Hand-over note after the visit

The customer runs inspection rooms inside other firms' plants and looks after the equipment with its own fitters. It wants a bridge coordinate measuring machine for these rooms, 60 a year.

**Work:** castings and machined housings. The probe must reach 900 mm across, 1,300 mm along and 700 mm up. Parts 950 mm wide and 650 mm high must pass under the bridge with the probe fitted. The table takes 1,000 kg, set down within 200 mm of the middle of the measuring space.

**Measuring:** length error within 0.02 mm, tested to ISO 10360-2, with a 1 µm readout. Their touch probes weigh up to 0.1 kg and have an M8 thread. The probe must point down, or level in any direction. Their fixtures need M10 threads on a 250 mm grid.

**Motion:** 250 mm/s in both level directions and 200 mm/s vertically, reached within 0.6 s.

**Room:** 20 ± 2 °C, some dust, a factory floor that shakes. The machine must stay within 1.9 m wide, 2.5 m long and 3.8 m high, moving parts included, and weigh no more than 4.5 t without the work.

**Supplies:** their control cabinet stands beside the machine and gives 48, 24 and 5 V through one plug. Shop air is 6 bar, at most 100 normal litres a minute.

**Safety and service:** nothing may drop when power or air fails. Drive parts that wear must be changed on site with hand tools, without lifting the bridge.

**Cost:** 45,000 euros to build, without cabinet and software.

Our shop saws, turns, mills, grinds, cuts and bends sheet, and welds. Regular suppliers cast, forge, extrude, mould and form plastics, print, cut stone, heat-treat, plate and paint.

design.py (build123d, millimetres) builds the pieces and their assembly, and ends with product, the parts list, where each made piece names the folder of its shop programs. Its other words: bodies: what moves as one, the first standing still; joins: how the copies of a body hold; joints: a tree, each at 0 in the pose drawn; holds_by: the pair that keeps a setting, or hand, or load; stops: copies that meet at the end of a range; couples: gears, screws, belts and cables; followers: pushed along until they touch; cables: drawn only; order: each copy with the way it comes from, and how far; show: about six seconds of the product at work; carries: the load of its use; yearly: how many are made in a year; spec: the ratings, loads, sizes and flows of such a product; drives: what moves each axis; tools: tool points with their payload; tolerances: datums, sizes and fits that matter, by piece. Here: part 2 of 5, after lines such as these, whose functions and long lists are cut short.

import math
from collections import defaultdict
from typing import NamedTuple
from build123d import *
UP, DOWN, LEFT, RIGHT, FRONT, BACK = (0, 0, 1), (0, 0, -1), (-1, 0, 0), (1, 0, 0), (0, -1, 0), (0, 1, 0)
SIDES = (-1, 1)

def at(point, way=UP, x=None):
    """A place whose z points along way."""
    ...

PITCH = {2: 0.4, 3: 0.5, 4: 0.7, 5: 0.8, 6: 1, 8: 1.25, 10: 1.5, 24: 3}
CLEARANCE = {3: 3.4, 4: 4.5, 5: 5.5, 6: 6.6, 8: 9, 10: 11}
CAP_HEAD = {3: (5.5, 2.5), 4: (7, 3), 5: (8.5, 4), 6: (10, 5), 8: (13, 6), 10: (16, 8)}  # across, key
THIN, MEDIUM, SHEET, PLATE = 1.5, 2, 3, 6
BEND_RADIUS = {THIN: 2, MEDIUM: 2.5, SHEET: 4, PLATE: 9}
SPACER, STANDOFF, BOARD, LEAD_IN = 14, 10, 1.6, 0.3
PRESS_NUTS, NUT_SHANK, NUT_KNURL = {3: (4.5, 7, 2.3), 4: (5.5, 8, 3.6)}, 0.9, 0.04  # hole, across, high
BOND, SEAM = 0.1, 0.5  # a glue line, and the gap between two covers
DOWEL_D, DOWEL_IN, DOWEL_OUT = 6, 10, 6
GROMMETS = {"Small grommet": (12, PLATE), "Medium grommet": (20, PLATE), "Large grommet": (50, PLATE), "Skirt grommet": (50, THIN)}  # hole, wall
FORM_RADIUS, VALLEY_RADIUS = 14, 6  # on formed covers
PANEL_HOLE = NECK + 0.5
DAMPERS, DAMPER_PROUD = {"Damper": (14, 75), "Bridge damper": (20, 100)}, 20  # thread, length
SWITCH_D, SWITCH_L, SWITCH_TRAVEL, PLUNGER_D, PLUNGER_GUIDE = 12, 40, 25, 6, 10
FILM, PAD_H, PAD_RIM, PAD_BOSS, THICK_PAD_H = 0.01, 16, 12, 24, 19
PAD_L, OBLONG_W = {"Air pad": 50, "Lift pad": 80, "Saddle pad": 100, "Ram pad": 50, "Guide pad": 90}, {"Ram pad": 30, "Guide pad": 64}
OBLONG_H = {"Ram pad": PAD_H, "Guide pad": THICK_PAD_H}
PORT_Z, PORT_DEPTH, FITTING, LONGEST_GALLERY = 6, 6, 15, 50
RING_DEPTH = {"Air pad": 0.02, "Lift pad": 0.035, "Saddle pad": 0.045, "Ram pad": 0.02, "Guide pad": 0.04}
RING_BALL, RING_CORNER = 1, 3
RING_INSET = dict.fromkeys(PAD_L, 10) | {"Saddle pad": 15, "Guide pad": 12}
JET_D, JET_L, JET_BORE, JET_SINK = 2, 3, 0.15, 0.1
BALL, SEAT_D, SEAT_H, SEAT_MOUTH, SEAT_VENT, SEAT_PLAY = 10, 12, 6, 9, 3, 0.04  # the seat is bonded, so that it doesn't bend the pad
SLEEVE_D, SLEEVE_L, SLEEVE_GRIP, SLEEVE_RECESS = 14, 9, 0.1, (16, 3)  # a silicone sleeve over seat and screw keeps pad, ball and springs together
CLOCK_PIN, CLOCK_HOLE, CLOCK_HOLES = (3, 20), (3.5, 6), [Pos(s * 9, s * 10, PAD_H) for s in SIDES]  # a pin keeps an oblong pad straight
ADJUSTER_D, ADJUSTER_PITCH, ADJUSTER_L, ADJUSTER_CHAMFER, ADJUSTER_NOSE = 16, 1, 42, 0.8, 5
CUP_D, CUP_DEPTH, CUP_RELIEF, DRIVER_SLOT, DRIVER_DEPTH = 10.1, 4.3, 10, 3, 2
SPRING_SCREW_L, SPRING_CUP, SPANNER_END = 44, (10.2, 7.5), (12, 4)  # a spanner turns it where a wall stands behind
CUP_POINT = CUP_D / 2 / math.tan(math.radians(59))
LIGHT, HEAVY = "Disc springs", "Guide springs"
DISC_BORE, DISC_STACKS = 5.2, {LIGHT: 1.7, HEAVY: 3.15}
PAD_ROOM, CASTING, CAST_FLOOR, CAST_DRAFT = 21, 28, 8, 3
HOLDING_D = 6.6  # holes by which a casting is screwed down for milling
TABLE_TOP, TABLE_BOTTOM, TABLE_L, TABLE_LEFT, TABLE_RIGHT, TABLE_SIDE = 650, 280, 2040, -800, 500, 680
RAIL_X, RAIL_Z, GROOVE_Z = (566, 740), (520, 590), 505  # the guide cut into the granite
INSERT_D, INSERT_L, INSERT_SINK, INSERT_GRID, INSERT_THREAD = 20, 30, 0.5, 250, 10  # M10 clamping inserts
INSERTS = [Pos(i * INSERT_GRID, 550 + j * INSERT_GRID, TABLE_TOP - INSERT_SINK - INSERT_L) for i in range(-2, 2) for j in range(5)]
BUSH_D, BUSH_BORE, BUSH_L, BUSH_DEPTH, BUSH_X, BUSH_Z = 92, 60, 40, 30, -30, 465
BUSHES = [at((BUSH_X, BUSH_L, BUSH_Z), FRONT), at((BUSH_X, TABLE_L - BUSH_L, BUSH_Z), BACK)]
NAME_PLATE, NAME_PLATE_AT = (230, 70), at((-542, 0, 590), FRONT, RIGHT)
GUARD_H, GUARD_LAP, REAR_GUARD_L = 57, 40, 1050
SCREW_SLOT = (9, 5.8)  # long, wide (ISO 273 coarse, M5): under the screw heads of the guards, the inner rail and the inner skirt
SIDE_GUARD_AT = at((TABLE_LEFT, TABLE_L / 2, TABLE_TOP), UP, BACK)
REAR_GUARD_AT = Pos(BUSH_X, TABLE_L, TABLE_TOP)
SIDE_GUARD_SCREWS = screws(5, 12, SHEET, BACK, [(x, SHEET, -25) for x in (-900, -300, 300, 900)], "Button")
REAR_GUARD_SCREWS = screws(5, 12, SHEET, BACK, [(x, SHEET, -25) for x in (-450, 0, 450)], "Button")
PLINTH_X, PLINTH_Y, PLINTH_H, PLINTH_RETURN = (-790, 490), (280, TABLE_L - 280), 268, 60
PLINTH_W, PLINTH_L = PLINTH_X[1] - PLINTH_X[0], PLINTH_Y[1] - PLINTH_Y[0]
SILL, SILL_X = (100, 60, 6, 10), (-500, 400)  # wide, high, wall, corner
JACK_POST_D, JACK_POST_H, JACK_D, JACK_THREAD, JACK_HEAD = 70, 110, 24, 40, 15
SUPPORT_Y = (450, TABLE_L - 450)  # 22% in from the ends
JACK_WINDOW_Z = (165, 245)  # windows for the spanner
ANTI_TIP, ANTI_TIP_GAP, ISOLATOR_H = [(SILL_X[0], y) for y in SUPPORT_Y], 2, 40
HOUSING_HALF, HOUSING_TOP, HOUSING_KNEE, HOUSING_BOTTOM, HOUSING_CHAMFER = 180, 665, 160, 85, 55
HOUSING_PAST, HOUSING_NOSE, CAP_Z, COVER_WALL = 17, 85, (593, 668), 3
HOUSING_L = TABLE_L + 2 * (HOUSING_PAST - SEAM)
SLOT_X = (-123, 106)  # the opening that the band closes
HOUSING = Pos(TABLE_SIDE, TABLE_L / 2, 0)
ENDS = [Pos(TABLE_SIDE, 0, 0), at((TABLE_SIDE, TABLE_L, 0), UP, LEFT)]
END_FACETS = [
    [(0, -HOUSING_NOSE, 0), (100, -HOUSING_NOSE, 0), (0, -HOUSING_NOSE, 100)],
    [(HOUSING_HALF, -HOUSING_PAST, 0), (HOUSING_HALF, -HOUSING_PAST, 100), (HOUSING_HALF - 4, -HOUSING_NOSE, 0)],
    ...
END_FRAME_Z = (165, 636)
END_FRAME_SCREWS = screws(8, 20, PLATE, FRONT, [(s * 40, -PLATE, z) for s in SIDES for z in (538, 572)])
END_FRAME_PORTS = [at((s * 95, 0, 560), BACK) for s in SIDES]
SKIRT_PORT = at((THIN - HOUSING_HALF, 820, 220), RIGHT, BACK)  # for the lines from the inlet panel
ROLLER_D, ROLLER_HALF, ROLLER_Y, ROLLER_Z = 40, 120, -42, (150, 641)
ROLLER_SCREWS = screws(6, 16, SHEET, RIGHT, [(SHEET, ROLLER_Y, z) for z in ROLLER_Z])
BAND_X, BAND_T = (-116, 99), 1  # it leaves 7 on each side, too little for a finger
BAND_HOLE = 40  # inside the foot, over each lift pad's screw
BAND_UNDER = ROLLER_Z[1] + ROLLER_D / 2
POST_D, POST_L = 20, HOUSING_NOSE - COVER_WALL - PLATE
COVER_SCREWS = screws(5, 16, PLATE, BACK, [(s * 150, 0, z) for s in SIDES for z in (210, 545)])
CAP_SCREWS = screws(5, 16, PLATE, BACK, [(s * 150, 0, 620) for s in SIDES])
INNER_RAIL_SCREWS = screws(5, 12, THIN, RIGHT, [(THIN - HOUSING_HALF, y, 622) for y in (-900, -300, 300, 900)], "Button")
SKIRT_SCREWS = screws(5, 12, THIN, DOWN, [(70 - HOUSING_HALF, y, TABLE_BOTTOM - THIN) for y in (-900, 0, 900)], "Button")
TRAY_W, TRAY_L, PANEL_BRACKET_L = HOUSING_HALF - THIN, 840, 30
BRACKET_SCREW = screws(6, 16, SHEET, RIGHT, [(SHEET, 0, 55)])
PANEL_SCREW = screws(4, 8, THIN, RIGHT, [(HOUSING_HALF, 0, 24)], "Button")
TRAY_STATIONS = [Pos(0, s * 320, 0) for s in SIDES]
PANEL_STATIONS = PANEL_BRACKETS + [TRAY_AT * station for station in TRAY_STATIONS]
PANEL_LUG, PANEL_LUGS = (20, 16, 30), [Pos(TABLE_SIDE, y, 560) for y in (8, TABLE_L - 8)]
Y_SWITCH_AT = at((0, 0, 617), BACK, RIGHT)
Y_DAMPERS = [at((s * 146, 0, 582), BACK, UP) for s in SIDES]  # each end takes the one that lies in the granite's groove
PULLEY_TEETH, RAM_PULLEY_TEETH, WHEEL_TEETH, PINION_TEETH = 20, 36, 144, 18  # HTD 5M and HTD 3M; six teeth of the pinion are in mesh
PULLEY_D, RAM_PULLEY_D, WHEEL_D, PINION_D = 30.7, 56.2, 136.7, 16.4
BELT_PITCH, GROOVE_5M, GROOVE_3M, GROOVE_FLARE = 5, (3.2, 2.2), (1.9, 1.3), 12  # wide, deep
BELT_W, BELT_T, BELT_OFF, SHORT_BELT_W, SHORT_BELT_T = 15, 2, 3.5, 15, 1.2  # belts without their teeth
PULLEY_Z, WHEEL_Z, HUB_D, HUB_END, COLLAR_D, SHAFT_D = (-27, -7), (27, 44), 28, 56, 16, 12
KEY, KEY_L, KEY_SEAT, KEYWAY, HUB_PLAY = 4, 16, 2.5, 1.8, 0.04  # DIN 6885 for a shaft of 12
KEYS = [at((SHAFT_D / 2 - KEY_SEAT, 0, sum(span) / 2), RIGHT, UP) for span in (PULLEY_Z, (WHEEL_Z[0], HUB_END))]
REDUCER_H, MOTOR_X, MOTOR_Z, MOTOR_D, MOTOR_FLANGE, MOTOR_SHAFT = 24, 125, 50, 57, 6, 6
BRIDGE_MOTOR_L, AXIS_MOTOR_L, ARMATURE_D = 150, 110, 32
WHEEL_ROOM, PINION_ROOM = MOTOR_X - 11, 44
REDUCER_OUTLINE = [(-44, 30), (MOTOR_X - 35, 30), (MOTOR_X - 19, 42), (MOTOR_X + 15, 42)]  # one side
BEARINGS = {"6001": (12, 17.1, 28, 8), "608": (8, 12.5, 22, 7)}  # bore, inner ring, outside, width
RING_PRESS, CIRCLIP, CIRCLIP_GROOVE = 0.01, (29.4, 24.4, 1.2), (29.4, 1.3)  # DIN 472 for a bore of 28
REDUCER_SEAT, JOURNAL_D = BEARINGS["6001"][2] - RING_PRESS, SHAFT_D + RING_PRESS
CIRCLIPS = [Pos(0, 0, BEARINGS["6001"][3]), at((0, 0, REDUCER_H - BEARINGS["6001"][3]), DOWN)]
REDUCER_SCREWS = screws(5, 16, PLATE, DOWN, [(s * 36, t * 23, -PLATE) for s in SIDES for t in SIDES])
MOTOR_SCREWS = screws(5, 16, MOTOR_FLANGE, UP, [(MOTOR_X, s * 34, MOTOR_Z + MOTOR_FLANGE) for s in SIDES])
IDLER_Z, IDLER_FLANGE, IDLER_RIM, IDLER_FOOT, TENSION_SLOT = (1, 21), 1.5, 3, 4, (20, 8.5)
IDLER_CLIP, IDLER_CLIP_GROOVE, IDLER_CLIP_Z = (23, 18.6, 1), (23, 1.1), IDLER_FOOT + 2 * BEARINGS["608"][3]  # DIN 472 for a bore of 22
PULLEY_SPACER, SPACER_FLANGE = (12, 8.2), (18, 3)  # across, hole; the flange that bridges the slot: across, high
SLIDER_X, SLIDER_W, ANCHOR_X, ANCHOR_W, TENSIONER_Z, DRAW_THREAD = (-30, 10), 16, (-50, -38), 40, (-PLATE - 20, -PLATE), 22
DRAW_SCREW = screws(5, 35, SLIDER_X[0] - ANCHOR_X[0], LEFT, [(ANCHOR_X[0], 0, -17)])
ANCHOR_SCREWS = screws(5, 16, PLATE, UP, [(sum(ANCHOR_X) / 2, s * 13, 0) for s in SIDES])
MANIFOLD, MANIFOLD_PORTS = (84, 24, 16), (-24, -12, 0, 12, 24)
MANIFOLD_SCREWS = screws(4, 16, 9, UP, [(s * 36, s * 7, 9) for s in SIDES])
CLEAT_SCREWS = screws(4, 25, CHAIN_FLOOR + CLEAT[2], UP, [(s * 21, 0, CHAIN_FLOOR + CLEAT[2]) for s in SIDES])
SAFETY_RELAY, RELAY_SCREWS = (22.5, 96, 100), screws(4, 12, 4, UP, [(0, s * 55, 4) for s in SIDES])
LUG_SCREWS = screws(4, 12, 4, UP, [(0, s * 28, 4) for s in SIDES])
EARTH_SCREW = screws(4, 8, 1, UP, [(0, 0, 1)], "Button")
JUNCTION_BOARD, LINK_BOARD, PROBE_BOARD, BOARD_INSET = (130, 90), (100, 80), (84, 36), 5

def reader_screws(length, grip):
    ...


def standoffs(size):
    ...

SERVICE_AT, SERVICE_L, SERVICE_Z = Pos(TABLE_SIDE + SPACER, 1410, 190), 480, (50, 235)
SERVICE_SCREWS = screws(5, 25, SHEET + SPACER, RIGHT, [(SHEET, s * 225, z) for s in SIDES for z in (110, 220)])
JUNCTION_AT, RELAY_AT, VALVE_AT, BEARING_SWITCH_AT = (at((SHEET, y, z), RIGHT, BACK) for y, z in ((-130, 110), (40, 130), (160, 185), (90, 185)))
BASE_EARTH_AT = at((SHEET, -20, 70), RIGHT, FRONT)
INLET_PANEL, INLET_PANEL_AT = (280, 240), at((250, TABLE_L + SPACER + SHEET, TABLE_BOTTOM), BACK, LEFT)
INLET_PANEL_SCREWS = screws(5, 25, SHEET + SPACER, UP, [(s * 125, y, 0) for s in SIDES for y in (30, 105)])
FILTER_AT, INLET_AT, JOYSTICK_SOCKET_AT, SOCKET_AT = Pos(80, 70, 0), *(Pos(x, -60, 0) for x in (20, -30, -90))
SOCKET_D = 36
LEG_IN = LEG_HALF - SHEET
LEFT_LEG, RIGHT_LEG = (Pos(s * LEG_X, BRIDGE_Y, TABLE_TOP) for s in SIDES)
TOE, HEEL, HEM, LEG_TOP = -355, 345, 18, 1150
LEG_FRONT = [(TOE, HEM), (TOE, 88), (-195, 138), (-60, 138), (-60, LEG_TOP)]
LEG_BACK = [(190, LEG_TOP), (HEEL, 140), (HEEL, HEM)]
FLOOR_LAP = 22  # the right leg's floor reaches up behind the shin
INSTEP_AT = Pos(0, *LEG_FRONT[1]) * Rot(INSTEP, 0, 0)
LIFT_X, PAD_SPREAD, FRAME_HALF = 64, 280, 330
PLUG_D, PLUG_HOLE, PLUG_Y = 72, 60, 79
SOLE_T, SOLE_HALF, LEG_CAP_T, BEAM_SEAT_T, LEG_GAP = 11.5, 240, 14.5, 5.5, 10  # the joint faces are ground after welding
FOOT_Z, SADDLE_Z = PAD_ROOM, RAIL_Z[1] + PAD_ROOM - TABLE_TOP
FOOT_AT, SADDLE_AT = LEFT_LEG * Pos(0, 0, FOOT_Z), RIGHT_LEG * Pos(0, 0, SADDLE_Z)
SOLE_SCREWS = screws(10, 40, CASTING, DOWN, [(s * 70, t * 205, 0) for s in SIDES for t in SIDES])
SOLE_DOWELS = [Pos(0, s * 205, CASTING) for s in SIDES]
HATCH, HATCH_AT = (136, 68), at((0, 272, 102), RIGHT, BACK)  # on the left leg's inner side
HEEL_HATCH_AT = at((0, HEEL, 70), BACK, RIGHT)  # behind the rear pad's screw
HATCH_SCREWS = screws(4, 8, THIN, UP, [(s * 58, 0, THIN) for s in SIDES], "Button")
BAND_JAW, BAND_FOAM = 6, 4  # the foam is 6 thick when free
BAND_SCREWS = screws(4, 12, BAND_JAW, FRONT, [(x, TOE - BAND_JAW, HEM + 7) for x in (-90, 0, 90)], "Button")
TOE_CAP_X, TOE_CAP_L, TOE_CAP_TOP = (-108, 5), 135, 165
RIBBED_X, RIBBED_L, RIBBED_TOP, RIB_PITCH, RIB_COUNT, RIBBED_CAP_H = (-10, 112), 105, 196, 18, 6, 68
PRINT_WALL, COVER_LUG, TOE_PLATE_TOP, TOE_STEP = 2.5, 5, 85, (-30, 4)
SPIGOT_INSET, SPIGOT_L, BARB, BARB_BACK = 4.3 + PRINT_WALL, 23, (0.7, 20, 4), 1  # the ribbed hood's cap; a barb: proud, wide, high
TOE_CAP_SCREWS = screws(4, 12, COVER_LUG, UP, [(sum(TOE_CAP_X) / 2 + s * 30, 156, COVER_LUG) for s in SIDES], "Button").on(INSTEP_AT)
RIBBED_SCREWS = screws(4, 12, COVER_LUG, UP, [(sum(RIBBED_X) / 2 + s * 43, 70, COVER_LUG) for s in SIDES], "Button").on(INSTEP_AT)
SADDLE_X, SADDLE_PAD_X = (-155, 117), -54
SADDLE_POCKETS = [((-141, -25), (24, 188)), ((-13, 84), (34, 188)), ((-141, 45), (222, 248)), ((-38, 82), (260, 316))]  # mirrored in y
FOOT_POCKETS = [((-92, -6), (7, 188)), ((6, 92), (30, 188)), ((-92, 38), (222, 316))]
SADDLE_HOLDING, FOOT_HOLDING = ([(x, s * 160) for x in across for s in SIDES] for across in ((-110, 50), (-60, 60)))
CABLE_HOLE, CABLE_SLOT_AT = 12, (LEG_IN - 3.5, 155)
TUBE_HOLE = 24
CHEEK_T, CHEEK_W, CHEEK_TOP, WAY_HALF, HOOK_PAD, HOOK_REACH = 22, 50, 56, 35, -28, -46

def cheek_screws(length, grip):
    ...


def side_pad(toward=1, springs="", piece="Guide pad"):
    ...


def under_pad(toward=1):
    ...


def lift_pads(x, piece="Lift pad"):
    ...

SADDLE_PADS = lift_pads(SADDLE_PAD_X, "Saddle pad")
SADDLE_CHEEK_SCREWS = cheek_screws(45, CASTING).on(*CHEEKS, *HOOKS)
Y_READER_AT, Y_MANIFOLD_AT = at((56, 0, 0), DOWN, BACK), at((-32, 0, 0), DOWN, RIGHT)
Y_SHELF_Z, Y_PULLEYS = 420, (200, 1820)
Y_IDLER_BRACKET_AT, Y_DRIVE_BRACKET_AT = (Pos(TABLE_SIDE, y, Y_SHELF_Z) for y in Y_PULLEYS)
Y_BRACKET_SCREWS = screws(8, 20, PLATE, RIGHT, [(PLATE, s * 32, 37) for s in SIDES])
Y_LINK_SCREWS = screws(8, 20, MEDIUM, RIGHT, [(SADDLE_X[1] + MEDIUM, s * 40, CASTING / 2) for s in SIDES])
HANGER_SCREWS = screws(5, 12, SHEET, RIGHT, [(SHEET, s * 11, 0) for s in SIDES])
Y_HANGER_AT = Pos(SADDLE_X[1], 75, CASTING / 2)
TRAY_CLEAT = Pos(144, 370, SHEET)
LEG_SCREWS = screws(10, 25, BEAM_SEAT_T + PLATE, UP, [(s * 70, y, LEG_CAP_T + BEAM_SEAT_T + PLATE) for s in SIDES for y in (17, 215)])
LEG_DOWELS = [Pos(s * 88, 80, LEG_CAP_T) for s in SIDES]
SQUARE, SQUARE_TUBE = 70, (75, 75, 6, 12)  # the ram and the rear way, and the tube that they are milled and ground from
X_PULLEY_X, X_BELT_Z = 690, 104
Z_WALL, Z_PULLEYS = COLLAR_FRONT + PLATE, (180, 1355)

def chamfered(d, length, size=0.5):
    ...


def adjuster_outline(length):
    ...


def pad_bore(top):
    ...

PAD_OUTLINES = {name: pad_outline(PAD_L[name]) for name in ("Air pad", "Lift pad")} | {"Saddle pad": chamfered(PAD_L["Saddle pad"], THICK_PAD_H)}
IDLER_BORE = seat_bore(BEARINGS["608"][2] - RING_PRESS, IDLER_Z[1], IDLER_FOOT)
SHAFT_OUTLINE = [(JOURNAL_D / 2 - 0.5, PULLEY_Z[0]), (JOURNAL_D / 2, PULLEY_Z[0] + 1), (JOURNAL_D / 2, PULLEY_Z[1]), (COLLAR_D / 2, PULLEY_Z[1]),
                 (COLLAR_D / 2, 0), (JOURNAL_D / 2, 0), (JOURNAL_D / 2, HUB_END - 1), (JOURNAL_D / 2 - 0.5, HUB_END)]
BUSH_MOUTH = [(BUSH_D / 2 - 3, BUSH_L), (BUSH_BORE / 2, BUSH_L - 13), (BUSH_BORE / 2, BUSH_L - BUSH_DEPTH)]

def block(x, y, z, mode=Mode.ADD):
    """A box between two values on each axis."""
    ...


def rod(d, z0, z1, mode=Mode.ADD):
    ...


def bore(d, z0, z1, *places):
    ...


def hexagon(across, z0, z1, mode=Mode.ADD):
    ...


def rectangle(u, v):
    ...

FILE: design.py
def centred(size):
    return (-size / 2, size / 2)


def both_sides(half):
    """An outline from its right half."""
    return half + [(-u, v) for u, v in reversed(half)]


def slab(points, span, radius=0, plane=Plane.XY, mode=Mode.ADD):
    """An outline with round corners, extruded between two heights over its plane."""
    with BuildSketch(plane.offset(span[0])) as outline:
        Polygon(*points, align=None)
        if radius:
            fillet(outline.vertices(), radius)
    extrude(outline.sketch, amount=span[1] - span[0], dir=plane.z_dir, mode=mode)


def folded(path, t, span, plane, radius=None):
    """Sheet that is bent along a path; the metal lies to the left of it."""
    path, radius = [Vector(p) for p in path], radius or BEND_RADIUS[t]
    ways = [(b - a).normalized() for a, b in zip(path, path[1:])]
    turns = list(zip([ways[0], *ways], [*ways, ways[-1]]))
    beside = [p + Vector(-(a + b).Y, (a + b).X) * (t / (1 + a.dot(b))) for p, (a, b) in zip(path, turns)]
    with BuildSketch(plane.offset(span[0])) as profile:
        Polygon(*path, *reversed(beside), align=None)
        for near, far, (a, b) in list(zip(path, beside, turns))[1:-1]:
            outer, inner = (near, far) if a.cross(b).Z > 0 else (far, near)
            fillet(profile.vertices().sort_by_distance(inner)[0], radius)
            fillet(profile.vertices().sort_by_distance(outer)[0], radius + t)
    extrude(profile.sketch, amount=span[1] - span[0], dir=plane.z_dir)


def tube(w, h, wall, corner, span, plane=Plane.XY):
    slab(rectangle(centred(w), centred(h)), span, corner, plane)
    slab(rectangle(centred(w - 2 * wall), centred(h - 2 * wall)), span, max(corner - wall, 0), plane, Mode.SUBTRACT)


def ground_tube(span):
    tube(*SQUARE_TUBE, span)
    block(centred(SQUARE), centred(SQUARE), span, Mode.INTERSECT)


def turned(outline, mode=Mode.ADD):
    """All that lies between an outline of (radius, z) and the z axis."""
    ends = [(0, z) for r, z in (outline[-1], outline[0]) if r]
    with BuildSketch(Plane.XZ) as half:
        Polygon(*outline, *ends, align=None)
    revolve(half.sketch, Axis.Z, mode=mode)


def clear(*patterns, sink=0):
    """Clearance holes, counterbored by sink."""
    for pattern in patterns:
        bore(CLEARANCE[pattern.d], -pattern.grip - 0.1, 0.1, *pattern.places)
        if sink:
            bore(CAP_HEAD[pattern.d][0] + 1, 0, sink, *pattern.places)


def screw_slots(pattern, along):
    """Slots along a long sheet, which take up the spacing of the granite's bushes."""
    for place in pattern.places:
        with BuildSketch(Plane(place.position, x_dir=along, z_dir=place.z_axis.direction)) as slot:
            SlotOverall(*SCREW_SLOT)
        extrude(slot.sketch, amount=-pattern.grip, mode=Mode.SUBTRACT)


def thread(d, depth, *places):
    """Blind tapped holes, down from each place; the tap drill goes three pitches further."""
    bore(d, -depth, 0, *places)
    bore(d - PITCH[d], -depth - 3 * PITCH[d], 0, *places)


def tap(*patterns, through=0):
    """Tapped holes for screws: blind, or through so much metal."""
    for pattern in patterns:
        mouths = [place * Pos(0, 0, -pattern.grip) for place in pattern.places]
        if through:
            bore(pattern.d, -through - 0.1, 0.1, *mouths)
        else:
            thread(pattern.d, pattern.length - pattern.grip + 2 * PITCH[pattern.d], *mouths)


def nut_holes(*patterns, wall=SHEET):
    """For press nuts, where the sheet is too thin for a thread."""
    for pattern in patterns:
        bore(PRESS_NUTS[pattern.d][0], -pattern.grip - wall - 0.1, 0.1 - pattern.grip, *pattern.places)


def dowel_holes(places, below=DOWEL_IN + 1, above=DOWEL_OUT + 2):
    bore(DOWEL_D, -below, above, *places)


def grommet_holes(name, places):
    bore(GROMMETS[name][0], -GROMMETS[name][1], 0, *places)


def clock_pin(pad):
    """The pin's tip, in the upper of the pad's two holes and 1 off its floor."""
    return max((pad.place * hole for hole in CLOCK_HOLES), key=lambda place: place.position.Z) * Pos(0, 0, 1 - CLOCK_HOLE[1])


def tap_pads(pads):
    for pad in pads:
        bore(ADJUSTER_D, PAD_ROOM, pad.nut, pad.place)
        if pad.piece in OBLONG_W:
            bore(CLOCK_PIN[0], 0, pad.nut, clock_pin(pad))


def reducer_seat(place, pulley_d):
    bore(pulley_d + 2 * IDLER_RIM + 2, -PLATE, 0, place)
    clear(REDUCER_SCREWS.on(place))


def tension_slot(place):
    """The return pulley is drawn along this slot and clamped by its axle."""
    with BuildSketch(Plane(place)) as slot:
        SlotOverall(*TENSION_SLOT)
    extrude(slot.sketch, amount=-PLATE, mode=Mode.SUBTRACT)
    clear(ANCHOR_SCREWS.on(place))


def cast_pockets(outlines, top, holding=(), over=0):
    """Drafted pockets that leave ribs on a floor; they reach over the top by so much."""
    for points in outlines:
        with BuildPart() as pocket:
            with BuildSketch(Plane.XY.offset(top + over)) as mouth:
                Polygon(*points, align=None)
                fillet(mouth.vertices(), 10)
            extrude(amount=top + over - CAST_FLOOR, dir=DOWN)
            walls = [face for face in pocket.faces() if abs(face.normal_at().Z) < 0.5]
            draft(walls, Plane((0, 0, top), z_dir=DOWN), CAST_DRAFT)
            fillet(pocket.edges().group_by(Axis.Z)[0], 4)
        add(pocket.part, mode=Mode.SUBTRACT)
    for x, y in holding:
        bore(HOLDING_D, 0, CAST_FLOOR, Pos(x, y, 0))


def mirrored(outlines):
    return outlines + [[(-u, v) for u, v in reversed(points)] for points in outlines]


def fore_and_aft(pockets):
    return [rectangle(x, span) for x, y in pockets for span in (y, (-y[1], -y[0]))]


def grooves(d, teeth, groove, span):
    """HTD grooves: a round root between flanks that open outward."""
    r, depth, flare = groove[0] / 2, groove[1], math.radians(GROOVE_FLARE)
    flank = [(along * math.cos(flare) - r * math.sin(flare), along * math.sin(flare) + r * math.cos(flare)) for along in (0, r)]
    with BuildSketch() as gap:
        Circle(r)
        Polygon(*((x, -y) for x, y in flank), *reversed(flank), align=None)
    with BuildSketch(Plane.XY.offset(span[0])) as gaps:
        with PolarLocations(d / 2 - depth + r, teeth):
            add(gap.sketch)
    extrude(gaps.sketch, amount=span[1] - span[0], mode=Mode.SUBTRACT)


def keyed_bore(z0, z1):
    bore(SHAFT_D + HUB_PLAY, z0, z1)
    block((0, SHAFT_D / 2 + KEYWAY), centred(KEY + HUB_PLAY), (z0, z1), Mode.SUBTRACT)


def key_shape(place=Pos(), mode=Mode.ADD):
    with BuildSketch(Plane(place)) as slot:
        SlotOverall(KEY_L, KEY)
    extrude(slot.sketch, amount=KEY, mode=mode)


def faceted(facets, within, inset, ends, one_sided=()):
    """A convex body of flat facets, mirrored in x, with all edges rounded. Inset gives it one wall further in; ends are planes that cut it short."""
    middle = Vector(*(sum(span) / 2 for span in within))
    with BuildPart() as form:
        block(*within)
        for facet, sides in [(facet, SIDES) for facet in facets] + [(facet, (1,)) for facet in one_sided]:
            for side in sides:
                a, b, c = (Vector(side * x, y, z) for x, y, z in facet)
                normal = (b - a).cross(c - a).normalized()
                if side > 0 or abs(normal.X) > 0.01:
                    outward = normal if normal.dot(a - middle) > 0 else -normal
                    split(bisect_by=Plane(a, z_dir=outward).offset(-FORM_RADIUS), keep=Keep.BOTTOM)
        for end in ends:
            split(bisect_by=end.offset(-FORM_RADIUS), keep=Keep.BOTTOM)
        offset(amount=FORM_RADIUS - inset)
    return form.part


def creases(shape):
    """The edges at which two faces meet with a kink."""
    normals = defaultdict(list)
    for face in shape.faces():
        for edge in face.edges():
            normals[edge].append(face.normal_at(edge @ 0.5))
    return [edge for edge, sides in normals.items() if sides[0].dot(sides[-1]) < 0.999]


def shell_of(form, wall, x, y, z):
    """One wall of a formed cover, trimmed to a box."""
    add(form(0))
    add(form(wall), mode=Mode.SUBTRACT)
    block(x, y, z, Mode.INTERSECT)


# ================================================================ table and plinth
TABLE_SCREWS = [SIDE_GUARD_SCREWS.on(SIDE_GUARD_AT), REAR_GUARD_SCREWS.on(REAR_GUARD_AT), END_FRAME_SCREWS.on(*ENDS),
                INNER_RAIL_SCREWS.on(HOUSING), SKIRT_SCREWS.on(HOUSING), BRACKET_SCREW.on(*PANEL_STATIONS),
                SERVICE_SCREWS.on(SERVICE_AT), INLET_PANEL_SCREWS.on(INLET_PANEL_AT), Y_BRACKET_SCREWS.on(Y_IDLER_BRACKET_AT, Y_DRIVE_BRACKET_AT)]


def make_granite_table():
    """Sawn, drilled and lapped by the granite works, with the small threaded bushes bonded in."""
    with BuildPart() as table:
        slab([(TABLE_LEFT, TABLE_BOTTOM), (TABLE_SIDE, TABLE_BOTTOM), (TABLE_SIDE, RAIL_Z[0]), (RAIL_X[1], RAIL_Z[0]),
              (RAIL_X[1], RAIL_Z[1]), (RAIL_X[0], RAIL_Z[1]), (RAIL_X[0], GROOVE_Z), (TABLE_RIGHT, GROOVE_Z),
              (TABLE_RIGHT, TABLE_TOP), (TABLE_LEFT, TABLE_TOP)], (-TABLE_L, 0), plane=Plane.XZ)
        chamfer(table.edges().group_by(Axis.Z)[-1], 4)
        bore(INSERT_D + BOND, 0, INSERT_L + INSERT_SINK, *INSERTS)
        bore(BUSH_D + BOND, 0, BUSH_L, *BUSHES)
        tap(*TABLE_SCREWS)
    return table.part


def make_table_insert():
    with BuildPart() as insert:
        turned(chamfered(INSERT_D, INSERT_L))
        bore(INSERT_THREAD, 0, INSERT_L)
    return insert.part


def make_lifting_bush():
    with BuildPart() as bush:
        turned(chamfered(BUSH_D, BUSH_L))
        turned(BUSH_MOUTH, Mode.SUBTRACT)
    return bush.part


def make_name_plate():
    with BuildPart() as plate:
        slab(rectangle(*map(centred, NAME_PLATE)), (0, THIN), 2)
    return plate.part


def guard_strip(length, pattern):
    with BuildPart() as guard:
        folded([(22, GUARD_H), (0, GUARD_H - 22), (0, -GUARD_LAP)], SHEET, centred(length), Plane.YZ)
        screw_slots(pattern, RIGHT)
    return guard.part


def make_side_guard():
    return guard_strip(TABLE_L, SIDE_GUARD_SCREWS)


def make_rear_guard():
    return guard_strip(REAR_GUARD_L, REAR_GUARD_SCREWS)


def plinth_end(side):
    jack = side * (SILL_X[1] - sum(PLINTH_X) / 2)
    with BuildPart() as end:
        folded([(-PLINTH_W / 2, PLINTH_RETURN), (-PLINTH_W / 2, 0), (PLINTH_W / 2, 0), (PLINTH_W / 2, PLINTH_RETURN)], SHEET, (0, PLINTH_H), Plane.XY)
        slab(rectangle((jack - 65, jack + 65), JACK_WINDOW_Z), (-SHEET, 0), 15, Plane.XZ, Mode.SUBTRACT)
    return end.part


def make_plinth_front():
    return plinth_end(1)


def make_plinth_back():
    return plinth_end(-1)


def make_plinth_side():
    with BuildPart() as side:
        block((0, SHEET), centred(PLINTH_L - 2 * PLINTH_RETURN), (0, PLINTH_H))
        for k in (-1, 0, 1):
            middle = k * (TABLE_L / 2 - SUPPORT_Y[0] - 20)
            slab(rectangle((middle - 110, middle + 110), JACK_WINDOW_Z), (0, SHEET), 15, Plane.YZ, Mode.SUBTRACT)
    return side.part


def make_sill():
    with BuildPart() as sill:
        tube(*SILL, centred(PLINTH_L - 2 * SHEET), Plane.XZ)
        bore(6, 0, SILL[1], Pos(0, 250, 0))  # vent for welding
    return sill.part


def make_jack_post():
    with BuildPart() as post:
        turned(chamfered(JACK_POST_D, JACK_POST_H, 1))
        bore(JACK_D, 0, JACK_POST_H)
        bore(JACK_D + 2, 0, JACK_POST_H - JACK_THREAD)
    return post.part


def make_isolator():
    """Its socket sits over the jack screw's head."""
    with BuildPart() as isolator:
        turned([(80, -8), (80, 10), (74, 14), (74, ISOLATOR_H - 10), (80, ISOLATOR_H - 6), (80, ISOLATOR_H)])
        bore(42, -8, 0)
    return isolator.part


# ================================================================ guide housing
def make_side_panel():
    floor = HOUSING_HALF - HOUSING_CHAMFER
    with BuildPart() as panel:
        folded([(3 - floor, HOUSING_BOTTOM), (floor, HOUSING_BOTTOM), (HOUSING_HALF, HOUSING_KNEE), (HOUSING_HALF, HOUSING_TOP),
                (SLOT_X[1], HOUSING_TOP)], THIN, centred(HOUSING_L), Plane.XZ, radius=8)
        clear(PANEL_SCREW.on(*PANEL_STATIONS, *PANEL_LUGS).within(HOUSING))
    return panel.part


def make_inner_rail():
    with BuildPart() as rail:
        folded([(SLOT_X[0], HOUSING_TOP), (-HOUSING_HALF, HOUSING_TOP), (-HOUSING_HALF, 605)], THIN, centred(HOUSING_L), Plane.XZ, radius=8)
        screw_slots(INNER_RAIL_SCREWS, BACK)
    return rail.part


def make_inner_skirt():
    with BuildPart() as skirt:
        folded([(85 - HOUSING_HALF, TABLE_BOTTOM), (-HOUSING_HALF, TABLE_BOTTOM), (-HOUSING_HALF, HOUSING_KNEE),
                (HOUSING_CHAMFER - HOUSING_HALF, HOUSING_BOTTOM)], THIN, centred(HOUSING_L), Plane.XZ, radius=3)
        for s in SIDES:  # room for the end frames
            slab(rectangle(sorted((s * (TABLE_L / 2 - 2), s * TABLE_L)), (TABLE_BOTTOM - 10, TABLE_TOP)), (-2 * HOUSING_HALF, 0), 3, Plane.YZ, Mode.SUBTRACT)
        screw_slots(SKIRT_SCREWS, BACK)
        grommet_holes("Skirt grommet", [SKIRT_PORT])
    return skirt.part


def make_end_frame():
    half = HOUSING_HALF - 4
    with BuildPart() as frame:
        block((-half, half), (-PLATE, 0), END_FRAME_Z)
        clear(END_FRAME_SCREWS, COVER_SCREWS, CAP_SCREWS)
        bore(DAMPERS["Bridge damper"][0], -PLATE, 0, *Y_DAMPERS)
        bore(SWITCH_D, -PLATE, 0, Y_SWITCH_AT)
        grommet_holes("Small grommet", END_FRAME_PORTS)
    return frame.part


def make_panel_lug():
    with BuildPart() as lug:
        with Locations((TRAY_W, 0, PANEL_SCREW.places[0].position.Z)):
            Box(*PANEL_LUG, align=(Align.MAX, Align.CENTER, Align.CENTER))
        tap(PANEL_SCREW)
    return lug.part


def make_roller_cheek():
    """Its top slopes away under the leg's nose."""
    low, high = ROLLER_Z[0] - 13, ROLLER_Z[1] + 13
    with BuildPart() as cheek:
        slab([(ROLLER_Y - 13, low), (-PLATE, low), (-PLATE, END_FRAME_Z[1] - 14), (ROLLER_Y + 13, high), (ROLLER_Y - 13, high)], (0, SHEET), 5, Plane.YZ)
        clear(ROLLER_SCREWS)
    return cheek.part


def make_roller_spindle():
    with BuildPart() as spindle:
        rod(12, -ROLLER_HALF, ROLLER_HALF)
        thread(6, 16, *(at((0, 0, s * ROLLER_HALF), (0, 0, s)) for s in SIDES))
    return spindle.part


def make_roller_shell():
    with BuildPart() as roller:
        rod(ROLLER_D, 0.5 - ROLLER_HALF, ROLLER_HALF - 0.5)
        bore(12.1, -ROLLER_HALF, ROLLER_HALF)
    return roller.part


def make_cover_band():
    """It is threaded through the foot, over four rollers and back under the granite, and then laced."""
    with BuildPart() as band:
        for r, mode in ((ROLLER_D / 2 + BAND_T, Mode.ADD), (ROLLER_D / 2, Mode.SUBTRACT)):
            slab(rectangle(centred(TABLE_L - 2 * ROLLER_Y + 2 * r), (ROLLER_Z[0] - r, ROLLER_Z[1] + r)), BAND_X, r, Plane.YZ, mode)
        bore(BAND_HOLE, 0, HOUSING_TOP - RAIL_Z[1], *(HOUSING.inverse() * SADDLE_AT * pad.place for pad in SADDLE_PADS))
        with Locations(HOUSING.inverse() * RIGHT_LEG * Pos(*CABLE_SLOT_AT)):  # the lines climb the leg beside it
            block(centred(10), centred(64), (0, HEM), Mode.SUBTRACT)
    return band.part


def end_form(inset, ends=()):
    return faceted(END_FACETS, (centred(500), (-120, 60), (0, 750)), inset, ends)


def make_end_cover():
    with BuildPart() as cover:
        shell_of(end_form, COVER_WALL, centred(500), (-100, -HOUSING_PAST), (0, CAP_Z[0]))
    return cover.part

def make_roller_cap():
    with BuildPart() as cap:
        shell_of(end_form, COVER_WALL, centred(500), (-100, -HOUSING_PAST), (CAP_Z[0] + SEAM, 700))
    return cap.part


def make_cover_post():
    with BuildPart() as post:
        rod(POST_D, -POST_L, 0)
        thread(5, 12, Pos())
    return post.part


def tray_section(length, stations):
    with BuildPart() as tray:
        folded([(0, 70), (0, 0), (TRAY_W, 0), (TRAY_W, 35)], SHEET, centred(length), Plane.XZ)
        clear(BRACKET_SCREW.on(*stations))
        nut_holes(PANEL_SCREW.on(*stations))
    return tray.part


def make_panel_bracket():
    return tray_section(PANEL_BRACKET_L, [Pos()])


def make_base_cable_tray():
    with BuildPart() as tray:
        add(tray_section(TRAY_L, TRAY_STATIONS))
        nut_holes(CLEAT_SCREWS.on(TRAY_CLEAT))
    return tray.part


SERVICE_NUTS = [LUG_SCREWS.on(VALVE_AT, BEARING_SWITCH_AT), RELAY_SCREWS.on(RELAY_AT), EARTH_SCREW.on(BASE_EARTH_AT)]
INLET_NUTS = LUG_SCREWS.on(FILTER_AT, SOCKET_AT)


def make_service_panel():
    with BuildPart() as panel:
        slab(rectangle(centred(SERVICE_L), SERVICE_Z), (0, SHEET), 5, Plane.YZ)
        clear(SERVICE_SCREWS)
        nut_holes(*SERVICE_NUTS)
        tap(standoffs(JUNCTION_BOARD).on(JUNCTION_AT), through=SHEET)
    return panel.part


def make_inlet_panel():
    """All that is plugged in, read or drained stands on it in the open."""
    with BuildPart() as panel:
        slab(rectangle(*map(centred, INLET_PANEL)), (-SHEET, 0), 8)
        clear(INLET_PANEL_SCREWS)
        nut_holes(INLET_NUTS)
        bore(SOCKET_D + 1, -SHEET, 0, SOCKET_AT)
        bore(PANEL_HOLE, -SHEET, 0, JOYSTICK_SOCKET_AT, INLET_AT)
    return panel.part


# ================================================================ air bearings
def jets(name):
    return [Pos(s * (PAD_L[name] / 2 - RING_INSET[name]), 0, 0) for s in SIDES]


def air_ports(length):
    """A long gallery is drilled from both ends, and the far one is plugged."""
    return [at((s * length / 2, 0, PORT_Z), (s, 0, 0), BACK) for s in ((1,) if length <= LONGEST_GALLERY else (1, -1))]


def seat_and_gallery(name, top):
    """A gallery from the M5 port feeds two jets in a ring groove; all the face inside the ring bears their pressure."""
    length = PAD_L[name]
    turned(pad_bore(top), Mode.SUBTRACT)
    bore(5, -PORT_DEPTH, 0, *air_ports(length))
    bore(5 - PITCH[5], RING_INSET[name] - JET_D - length, 0, *air_ports(length))
    bore(JET_D, 0, PORT_Z, *jets(name))


def round_pad(name):
    d, outline = PAD_L[name], PAD_OUTLINES[name]
    with BuildPart() as pad:
        turned(outline)
        seat_and_gallery(name, outline[-1][1])
        with Locations(Pos(0, 0, RING_DEPTH[name] - RING_BALL / 2) * Rot(0, 0, 90)):
            Torus(d / 2 - RING_INSET[name], RING_BALL / 2, mode=Mode.SUBTRACT)
    return pad.part


def oblong_pad(name):
    length, width, height, inset = PAD_L[name], OBLONG_W[name], OBLONG_H[name], RING_INSET[name]
    with BuildPart() as pad:
        slab(rectangle(centred(length), centred(width)), (0, height), 3)
        with BuildSketch(Plane.XY.offset(RING_DEPTH[name] - RING_BALL / 2), mode=Mode.PRIVATE) as ring:
            RectangleRounded(length - 2 * inset, width - 2 * inset, RING_CORNER)
        path = ring.sketch.wire()
        with BuildSketch(Plane(path @ 0, x_dir=DOWN, z_dir=path % 0)):
            Circle(RING_BALL / 2)
        sweep(path=path, mode=Mode.SUBTRACT)
        seat_and_gallery(name, height)
        bore(CLOCK_HOLE[0], -CLOCK_HOLE[1], height - PAD_H, *CLOCK_HOLES)
    return pad.part


def make_air_pad():
    return round_pad("Air pad")


def make_lift_pad():
    return round_pad("Lift pad")


def make_saddle_pad():
    return round_pad("Saddle pad")


def make_ram_pad():
    return oblong_pad("Ram pad")


def make_guide_pad():
    return oblong_pad("Guide pad")


def make_air_jet():
    with BuildPart() as jet:
        rod(JET_D - 0.03, 0, JET_L)
        bore(JET_BORE, 0, 0.5)
        bore(1, 0.5, JET_L)
    return jet.part


def make_gallery_plug():
    with BuildPart() as plug:
        rod(5, -4, 0)
        hexagon(2.5, -2, 0, Mode.SUBTRACT)
    return plug.part


def make_ball_seat():
    with BuildPart() as seat:
        turned(chamfered(SEAT_D - SEAT_PLAY, SEAT_H))
        turned([(SEAT_MOUTH / 2, SEAT_H), (0, SEAT_H - SEAT_MOUTH / 2)], Mode.SUBTRACT)  # a cone for three facets
        bore(SEAT_VENT, 0, SEAT_H)
    return seat.part


def make_pad_screw():
    with BuildPart() as screw:
        turned(adjuster_outline(ADJUSTER_L))
        turned([(CUP_D / 2, 0), (CUP_D / 2, CUP_DEPTH), (0, CUP_DEPTH + CUP_POINT)], Mode.SUBTRACT)
        bore(SEAT_VENT, 0, CUP_RELIEF)
        block(centred(ADJUSTER_D), centred(DRIVER_SLOT), (ADJUSTER_L - DRIVER_DEPTH, ADJUSTER_L), Mode.SUBTRACT)
    return screw.part


def make_spring_screw():
    shoulder = SPRING_SCREW_L - SPANNER_END[1]
    with BuildPart() as screw:
        turned(adjuster_outline(shoulder))
        hexagon(SPANNER_END[0], shoulder, SPRING_SCREW_L)
        bore(SPRING_CUP[0], 0, SPRING_CUP[1])
    return screw.part


def make_pivot_ball():
    with BuildPart() as ball:
        Sphere(BALL / 2)
    return ball.part


def ring(d, hole, height):
    with BuildPart() as part:
        rod(d, 0, height)
        bore(hole, 0, height)
    return part.part


def make_disc_springs():
    return ring(BALL, DISC_BORE, DISC_STACKS[LIGHT])


def make_guide_springs():
    return ring(BALL, DISC_BORE, DISC_STACKS[HEAVY])


def make_pad_sleeve():
    return ring(SLEEVE_D, SEAT_D - SLEEVE_GRIP, SLEEVE_L)


def make_air_fitting():
    with BuildPart() as fitting:
        rod(5, -4, 0)
        hexagon(8, 0, 5)
        rod(8, 5, FITTING)
        bore(2.5, -4, FITTING)
        bore(4, 4, FITTING)
    return fitting.part


def make_air_manifold():
    length, width, height = MANIFOLD
    with BuildPart() as manifold:
        slab(rectangle(centred(length), centred(width)), (0, height), 2)
        bore(4, -width, width, *(at((x, 0, height / 2), BACK) for x in MANIFOLD_PORTS))
        bore(6, -length, length, at((0, 0, height / 2), RIGHT))
        clear(MANIFOLD_SCREWS, sink=height)
    return manifold.part


def make_guide_cheek():
    with BuildPart() as cheek:
        slab(rectangle(centred(CHEEK_W), (-25, CHEEK_TOP)), (PAD_ROOM, PAD_ROOM + CHEEK_T), 2, Plane.YZ)
        tap_pads([side_pad()])
        tap(cheek_screws(45, CASTING))
    return cheek.part


def make_guide_hook():
    """Carries a pad beside its way, and a sprung one under it."""
    back, under = PAD_ROOM + CHEEK_T, -WAY_HALF - PAD_ROOM
    with BuildPart() as hook:
        slab([(HOOK_REACH, under - CHEEK_T), (back - 14, under - CHEEK_T), (back, under - CHEEK_T + 14), (back, CHEEK_TOP),
              (PAD_ROOM, CHEEK_TOP), (PAD_ROOM, under), (HOOK_REACH, under)], centred(CHEEK_W), plane=Plane.XZ)
        fillet(hook.edges().filter_by(Axis.Y).sort_by_distance((PAD_ROOM, 0, under))[0], 12)
        tap_pads([side_pad(), under_pad()])
        tap(cheek_screws(45, CASTING))
    return hook.part


def make_guide_saddle():
    with BuildPart() as saddle:
        slab(rectangle(SADDLE_X, (-FRAME_HALF, FRAME_HALF)), (0, CASTING), 12)
        cast_pockets(fore_and_aft(SADDLE_POCKETS), CASTING, SADDLE_HOLDING)
        tap_pads(SADDLE_PADS)
        dowel_holes(SOLE_DOWELS)
        clear(SOLE_SCREWS, SADDLE_CHEEK_SCREWS.within(SADDLE_AT), reader_screws(35, CASTING).on(Y_READER_AT))
        tap(MANIFOLD_SCREWS.on(Y_MANIFOLD_AT), Y_LINK_SCREWS, HANGER_SCREWS.on(Y_HANGER_AT))
        bore(CABLE_HOLE, 0, CASTING, *(Pos(CABLE_SLOT_AT[0], CABLE_SLOT_AT[1] + y, 0) for y in (-24, -8, 8, 24)))
    return saddle.part


def make_foot_frame():
    with BuildPart() as frame:
        slab(rectangle((SHEET - LEG_IN, LEG_IN - SHEET), (-FRAME_HALF, FRAME_HALF)), (0, CASTING), 12)
        cast_pockets(fore_and_aft(FOOT_POCKETS), CASTING, FOOT_HOLDING)
        tap_pads(lift_pads(LIFT_X))
        dowel_holes(SOLE_DOWELS)
        clear(SOLE_SCREWS)
        bore(TUBE_HOLE, 0, CASTING, Pos(LIFT_X, 0, 0))
    return frame.part


# ================================================================ legs
def leg_side(extra=()):
    with BuildPart() as side:
        slab(LEG_FRONT + LEG_BACK + list(extra), (-SHEET, 0), plane=Plane.YZ)
    return side.part


def make_left_leg_outer_side():
    return leg_side()


def hatch_opening(place):
    slab(rectangle(centred(HATCH[0] - 40), centred(HATCH[1] - 20)), (-SHEET, 0), 8, Plane(place), Mode.SUBTRACT)
    nut_holes(HATCH_SCREWS.on(place))


def make_left_leg_inner_side():
    with BuildPart() as side:
        add(leg_side())
        hatch_opening(HATCH_AT)
    return side.part


def make_right_leg_side():
    """It reaches down to the saddle, past the edge of the band."""
    bottom, nose, under = SADDLE_Z + CASTING, TOE - BAND_JAW, BAND_UNDER - TABLE_TOP
    return leg_side([(HEEL, bottom), (nose, bottom), (nose, under), (TOE, under)])


def leg_front(side, patterns):
    with BuildPart() as front:
        folded(LEG_FRONT[::-1], SHEET, (-LEG_IN, LEG_IN), Plane.YZ)
        bore(PLUG_HOLE, -SHEET, 0, INSTEP_AT * Pos(-side * LIFT_X, PLUG_Y, 0))  # over the front pad's screw
        nut_holes(*patterns)
    return front.part


def make_left_leg_front():
    return leg_front(-1, [TOE_CAP_SCREWS])


def make_right_leg_front():
    return leg_front(1, [RIBBED_SCREWS, BAND_SCREWS])


def make_leg_back():
    with BuildPart() as back:
        folded(LEG_BACK[::-1], SHEET, (-LEG_IN, LEG_IN), Plane.YZ)
        hatch_opening(HEEL_HATCH_AT)
    return back.part


def cable_notch(span):
    x, y = CABLE_SLOT_AT
    slab(rectangle((x - 12, x + 30), (y - 34, y + 34)), span, 6, mode=Mode.SUBTRACT)


def make_leg_floor():
    """Closes the right leg's box from shin to heel, just over the band, so that the guided foot neither sways nor twists."""
    shin, ankle = LEG_FRONT[-2]
    with BuildPart() as floor:
        folded([(shin + SHEET, ankle + FLOOR_LAP), (shin + SHEET, HEM), (HEEL - SHEET, HEM)], SHEET, (-LEG_IN, LEG_IN), Plane.YZ)
        cable_notch((HEM, HEM + SHEET))
        bore(PLUG_HOLE, HEM, HEM + SHEET, Pos(SADDLE_PAD_X, PAD_SPREAD, 0))  # over the rear pad's screw
    return floor.part


def make_sole_plate():
    with BuildPart() as sole:
        block((-LEG_IN, LEG_IN), (-SOLE_HALF, SOLE_HALF), (0, SOLE_T))
        slab(rectangle(centred(160), centred(200)), (0, SOLE_T), 20, mode=Mode.SUBTRACT)
        cable_notch((0, SOLE_T))
        tap(SOLE_SCREWS.within(Pos(0, 0, CASTING)), through=SOLE_T)
        dowel_holes([Pos(0, 0, -CASTING) * dowel for dowel in SOLE_DOWELS], above=SOLE_T)
    return sole.part


def leg_top_plate(span):
    block((-LEG_IN, LEG_IN), (0, LEG_BACK[0][0] - LEG_FRONT[-1][0] - 2 * SHEET), span)
    slab(rectangle(centred(70), (50, 200)), span, 20, mode=Mode.SUBTRACT)
    dowel_holes(LEG_DOWELS, below=LEG_CAP_T)


def make_leg_cap():
    with BuildPart() as cap:
        leg_top_plate((0, LEG_CAP_T))
        tap(LEG_SCREWS, through=LEG_CAP_T)
    return cap.part


def make_beam_seat():
    with BuildPart() as seat:
        leg_top_plate((LEG_CAP_T, LEG_CAP_T + BEAM_SEAT_T))
        clear(LEG_SCREWS)
    return seat.part


def make_band_anvil():
    with BuildPart() as anvil:
        block((-LEG_IN, LEG_IN), (0, BAND_JAW), (-15, 0))
    return anvil.part


BAND_CLAMP_AT = Pos(0, TOE - BAND_JAW, BAND_UNDER + BAND_T - TABLE_TOP)


def make_band_clamp():
    with BuildPart() as clamp:
        block((-LEG_IN, LEG_IN), (0, BAND_JAW), (BAND_FOAM, BAND_FOAM + 15))
        clear(BAND_SCREWS.within(BAND_CLAMP_AT))
    return clamp.part


def make_band_foam():
    with BuildPart() as foam:
        block((-LEG_IN, LEG_IN), (0, BAND_JAW), (0, BAND_FOAM))
    return foam.part


def toe_plate(outline):
    with BuildPart() as plate:
        slab(outline, (-TOE, THIN - TOE), 2, Plane.XZ)
    return plate.part


def make_left_toe_plate():
    """Its outer part reaches down nearly to the table."""
    (outer, inner), (step, bottom) = TOE_CAP_X, TOE_STEP
    return toe_plate([(outer, bottom), (step, bottom), (step, HEM), (inner, HEM), (inner, TOE_PLATE_TOP), (outer, TOE_PLATE_TOP)])


def make_right_toe_plate():
    return toe_plate(rectangle(RIBBED_X, (HEM + 14, TOE_PLATE_TOP)))


def make_leg_hatch():
    with BuildPart() as hatch:
        slab(rectangle(*map(centred, HATCH)), (0, THIN), 3)
        clear(HATCH_SCREWS)
    return hatch.part


def make_foot_plug():
    with BuildPart() as plug:
        turned([(PLUG_HOLE / 2 - 1, -8), (PLUG_HOLE / 2 + 0.4, -SHEET), (PLUG_HOLE / 2 - 0.1, -SHEET), (PLUG_HOLE / 2 - 0.1, 0), (PLUG_D / 2, 0), (PLUG_D / 2 - 2, 2)])
        bore(PLUG_HOLE - 6, -8, 0)
    return plug.part


def stand_on_instep(pattern):
    """Cuts a foot cover to the instep's slope and gives it a lug for each screw."""
    with Locations(*pattern.places):
        block(centred(26), (-18, 8), (-COVER_LUG, 0))
    split(bisect_by=Plane(INSTEP_AT), keep=Keep.TOP)
    clear(pattern)


def hollow_cap(x, y, z, radius):
    """A box with round edges that is open below."""
    with BuildPart() as cap:
        block(x, y, z)
        fillet(cap.edges() - cap.edges().group_by(Axis.Z)[0], radius)
        offset(amount=-PRINT_WALL, openings=cap.faces().sort_by(Axis.Z)[0])
    return cap.part


def make_toe_cap():
    with BuildPart() as cap:
        add(hollow_cap(TOE_CAP_X, (TOE, TOE + TOE_CAP_L), (LEG_FRONT[1][1] - 5, TOE_CAP_TOP), 8))
        block((TOE_CAP_X[0] + 8, TOE_CAP_X[1] - 8), (TOE + TOE_CAP_L - 6, TOE + TOE_CAP_L - 1), (LEG_FRONT[1][1], TOE_CAP_TOP - 5))  # backs the lugs
        stand_on_instep(TOE_CAP_SCREWS)
    return cap.part


def ribbed_outline(inset):
    return rectangle((RIBBED_X[0] + inset, RIBBED_X[1] - inset), (TOE + inset, TOE + RIBBED_L - inset))


# The cap's two barbs catch by 0.4 and slope both ways, so that a straight pull takes it off
BARBS = [at((sum(RIBBED_X) / 2, TOE + RIBBED_L / 2 + s * (RIBBED_L / 2 - SPIGOT_INSET), RIBBED_TOP - SPIGOT_L), UP, (0, s, 0)) for s in SIDES]


def make_ribbed_hood():
    with BuildPart() as hood:
        slab(ribbed_outline(4), (LEG_FRONT[1][1] - 5, RIBBED_TOP), 6)
        for k in range(RIB_COUNT):
            top = RIBBED_TOP - 6 - k * RIB_PITCH
            with BuildPart() as rib:
                slab(ribbed_outline(0), (top - 11, top), 8)
                fillet(rib.edges().filter_by(Plane.XY), 3)
        slab(ribbed_outline(4 + PRINT_WALL), (0, RIBBED_TOP), 4, mode=Mode.SUBTRACT)
        with Locations(*BARBS):
            block((0, BARB[0] + 0.2), centred(BARB[1] + 2), (-1, BARB[2] + 0.2), Mode.SUBTRACT)
        stand_on_instep(RIBBED_SCREWS)
    return hood.part


def make_ribbed_hood_cap():
    """Both barbs have a sloping back, so that a hand pulls it straight off for the screws beneath."""
    with BuildPart() as cap:
        add(hollow_cap(RIBBED_X, (TOE, TOE + RIBBED_L), (RIBBED_TOP, RIBBED_TOP + RIBBED_CAP_H), 8))
        slab(ribbed_outline(1), (RIBBED_TOP, RIBBED_TOP + PRINT_WALL), 7)
        slab(ribbed_outline(SPIGOT_INSET), (RIBBED_TOP - SPIGOT_L, RIBBED_TOP), 4)
        for barb in BARBS:
            slab([(0, 0), (BARB[0], BARB[2] - BARB_BACK), (0, BARB[2])], centred(BARB[1]), plane=Plane(barb * Plane.XZ.location))
        slab(ribbed_outline(SPIGOT_INSET + PRINT_WALL), (RIBBED_TOP - SPIGOT_L, RIBBED_TOP + PRINT_WALL), 2, mode=Mode.SUBTRACT)
    return cap.part


# ================================================================ reducers, pulleys and belts
def make_reducer_housing():
    with BuildPart() as housing:
        slab([(x, -y) for x, y in REDUCER_OUTLINE] + REDUCER_OUTLINE[::-1], (0, MOTOR_Z), 9)
        block((-50, WHEEL_ROOM), centred(100), (REDUCER_H, MOTOR_Z), Mode.SUBTRACT)
        block((0, 2 * MOTOR_X), centred(PINION_ROOM), (REDUCER_H, MOTOR_Z), Mode.SUBTRACT)
        bore(REDUCER_SEAT, 0, REDUCER_H)
        chamfer(housing.edges(Select.LAST).filter_by(GeomType.CIRCLE), LEAD_IN)
        bore(CIRCLIP_GROOVE[0], 0, CIRCLIP_GROOVE[1], *CIRCLIPS)
        tap(REDUCER_SCREWS, MOTOR_SCREWS)
    return housing.part


def flanges(d, span):
    for z in (span[0], span[1] - IDLER_FLANGE):
        rod(d + 2 * IDLER_RIM, z, z + IDLER_FLANGE)


def make_pulley_shaft():
    with BuildPart() as shaft:
        turned(SHAFT_OUTLINE)
        for place in KEYS:
            key_shape(place, Mode.SUBTRACT)
    return shaft.part


def make_shaft_key():
    with BuildPart() as key:
        key_shape()
    return key.part


def toothed_pulley(d, teeth):
    with BuildPart() as pulley:
        rod(d, *PULLEY_Z)
        grooves(d, teeth, GROOVE_5M, PULLEY_Z)
        flanges(d, PULLEY_Z)
        keyed_bore(*PULLEY_Z)
    return pulley.part


def make_drive_pulley():
    return toothed_pulley(PULLEY_D, PULLEY_TEETH)


def make_ram_drive_pulley():
    return toothed_pulley(RAM_PULLEY_D, RAM_PULLEY_TEETH)


def make_reduction_wheel():
    with BuildPart() as wheel:
        rod(WHEEL_D, *WHEEL_Z)
        rod(HUB_D, WHEEL_Z[1], HUB_END)
        keyed_bore(WHEEL_Z[0], HUB_END)
        grooves(WHEEL_D, WHEEL_TEETH, GROOVE_3M, WHEEL_Z)
    return wheel.part


def make_wheel_spacer():
    return ring(COLLAR_D, SHAFT_D + 0.1, WHEEL_Z[0] - REDUCER_H)


def return_pulley(d):
    low, high = IDLER_Z
    with BuildPart() as pulley:
        rod(d, low, high)
        flanges(d, IDLER_Z)
        turned(IDLER_BORE, Mode.SUBTRACT)
        bore(IDLER_CLIP_GROOVE[0], IDLER_CLIP_Z, IDLER_CLIP_Z + IDLER_CLIP_GROOVE[1])
        bore(BEARINGS["608"][2] - 3, low, high)
    return pulley.part


def make_return_pulley():
    return return_pulley(PULLEY_D)


def make_ram_return_pulley():
    return return_pulley(RAM_PULLEY_D)


def make_pulley_spacer():
    with BuildPart() as spacer:
        rod(SPACER_FLANGE[0], 0, SPACER_FLANGE[1])
        rod(PULLEY_SPACER[0], 0, IDLER_FOOT)
        bore(PULLEY_SPACER[1], 0, IDLER_FOOT)
    return spacer.part


def make_tension_slider():
    with BuildPart() as slider:
        block(SLIDER_X, centred(SLIDER_W), TENSIONER_Z)
        bore(8, *TENSIONER_Z)
        thread(DRAW_SCREW.d, DRAW_THREAD, DRAW_SCREW.places[0] * Pos(0, 0, -DRAW_SCREW.grip))
    return slider.part


def make_tension_anchor():
    with BuildPart() as anchor:
        block(ANCHOR_X, centred(ANCHOR_W), TENSIONER_Z)
        clear(DRAW_SCREW)
        tap(ANCHOR_SCREWS)
    return anchor.part


def servomotor(length):
    """A brushed motor with a tachometer on its tail; the slots in its flange tension the short belt."""
    with BuildPart() as motor:
        slab(rectangle(centred(MOTOR_D), centred(84)), (0, MOTOR_FLANGE), 12)
        turned([(MOTOR_D / 2 - 0.5, MOTOR_FLANGE), (MOTOR_D / 2 - 0.5, length - 30), (22, length - 28), (22, length - 2), (20, length)])
        with BuildSketch():
            with Locations(*((0, place.position.Y) for place in MOTOR_SCREWS.places)):
                SlotOverall(9, CLEARANCE[5])
        extrude(amount=MOTOR_FLANGE, mode=Mode.SUBTRACT)
        bore(MOTOR_SHAFT + 0.1, 0, length - 10)
        bore(ARMATURE_D + 1, 19, length - 54)
    return motor.part


def make_bridge_motor():
    return servomotor(BRIDGE_MOTOR_L)


def make_axis_motor():
    return servomotor(AXIS_MOTOR_L)


def motor_rotor(length):
    with BuildPart() as rotor:
        rod(MOTOR_SHAFT, WHEEL_Z[0] - 1 - MOTOR_Z, length - 10)
        rod(ARMATURE_D, 20, length - 55)
        block((MOTOR_SHAFT / 2 - 0.5, 5), centred(8), (-MOTOR_Z, -3), Mode.SUBTRACT)  # the flat
    return rotor.part


def make_bridge_motor_rotor():
    return motor_rotor(BRIDGE_MOTOR_L)


def make_axis_motor_rotor():
    return motor_rotor(AXIS_MOTOR_L)


def make_motor_pinion():
    low, high = (z - MOTOR_Z for z in WHEEL_Z)
    with BuildPart() as pinion:
        rod(PINION_D, low, high)
        grooves(PINION_D, PINION_TEETH, GROOVE_3M, (low, high))
        rod(PINION_D + 4, low - 1, low)
        rod(PINION_D + 4, high, high + 1)
        bore(MOTOR_SHAFT + HUB_PLAY, low - 1, high + 1)
        block((MOTOR_SHAFT / 2 - 0.48, 4), centred(4), (low - 1, high + 1))  # the flat
    return pinion.part


def belt(d0, d1, centres, t, span):
    """A closed belt round a wheel at the origin and another along x."""
    lean = math.asin((d0 - d1) / 2 / centres)
    with BuildPart() as loop:
        for grown, mode in ((t, Mode.ADD), (0, Mode.SUBTRACT)):
            r0, r1 = d0 / 2 + grown, d1 / 2 + grown
            a, b = (r0 * math.sin(lean), r0 * math.cos(lean)), (centres + r1 * math.sin(lean), r1 * math.cos(lean))
            with BuildSketch(Plane.XY.offset(span[0])):
                with BuildLine():
                    ThreePointArc(a, (-r0, 0), (a[0], -a[1]))
                    Line((a[0], -a[1]), (b[0], -b[1]))
                    ThreePointArc((b[0], -b[1]), (centres + r1, 0), b)
                    Line(b, a)
                make_face()
            extrude(amount=span[1] - span[0], dir=UP, mode=mode)
    return loop.part


def make_reducer_belt():
    return belt(WHEEL_D, PINION_D, MOTOR_X, SHORT_BELT_T, (WHEEL_Z[0] + 1, WHEEL_Z[0] + 1 + SHORT_BELT_W))


def make_bridge_belt():
    return belt(PULLEY_D, PULLEY_D, Y_PULLEYS[1] - Y_PULLEYS[0], BELT_T, (BELT_OFF, BELT_OFF + BELT_W))


def make_carriage_belt():
    return belt(PULLEY_D, PULLEY_D, 2 * X_PULLEY_X, BELT_T, (BELT_OFF, BELT_OFF + BELT_W))


def make_ram_belt():
    return belt(RAM_PULLEY_D, RAM_PULLEY_D, Z_PULLEYS[1] - Z_PULLEYS[0], BELT_T, (BELT_OFF, BELT_OFF + BELT_W))
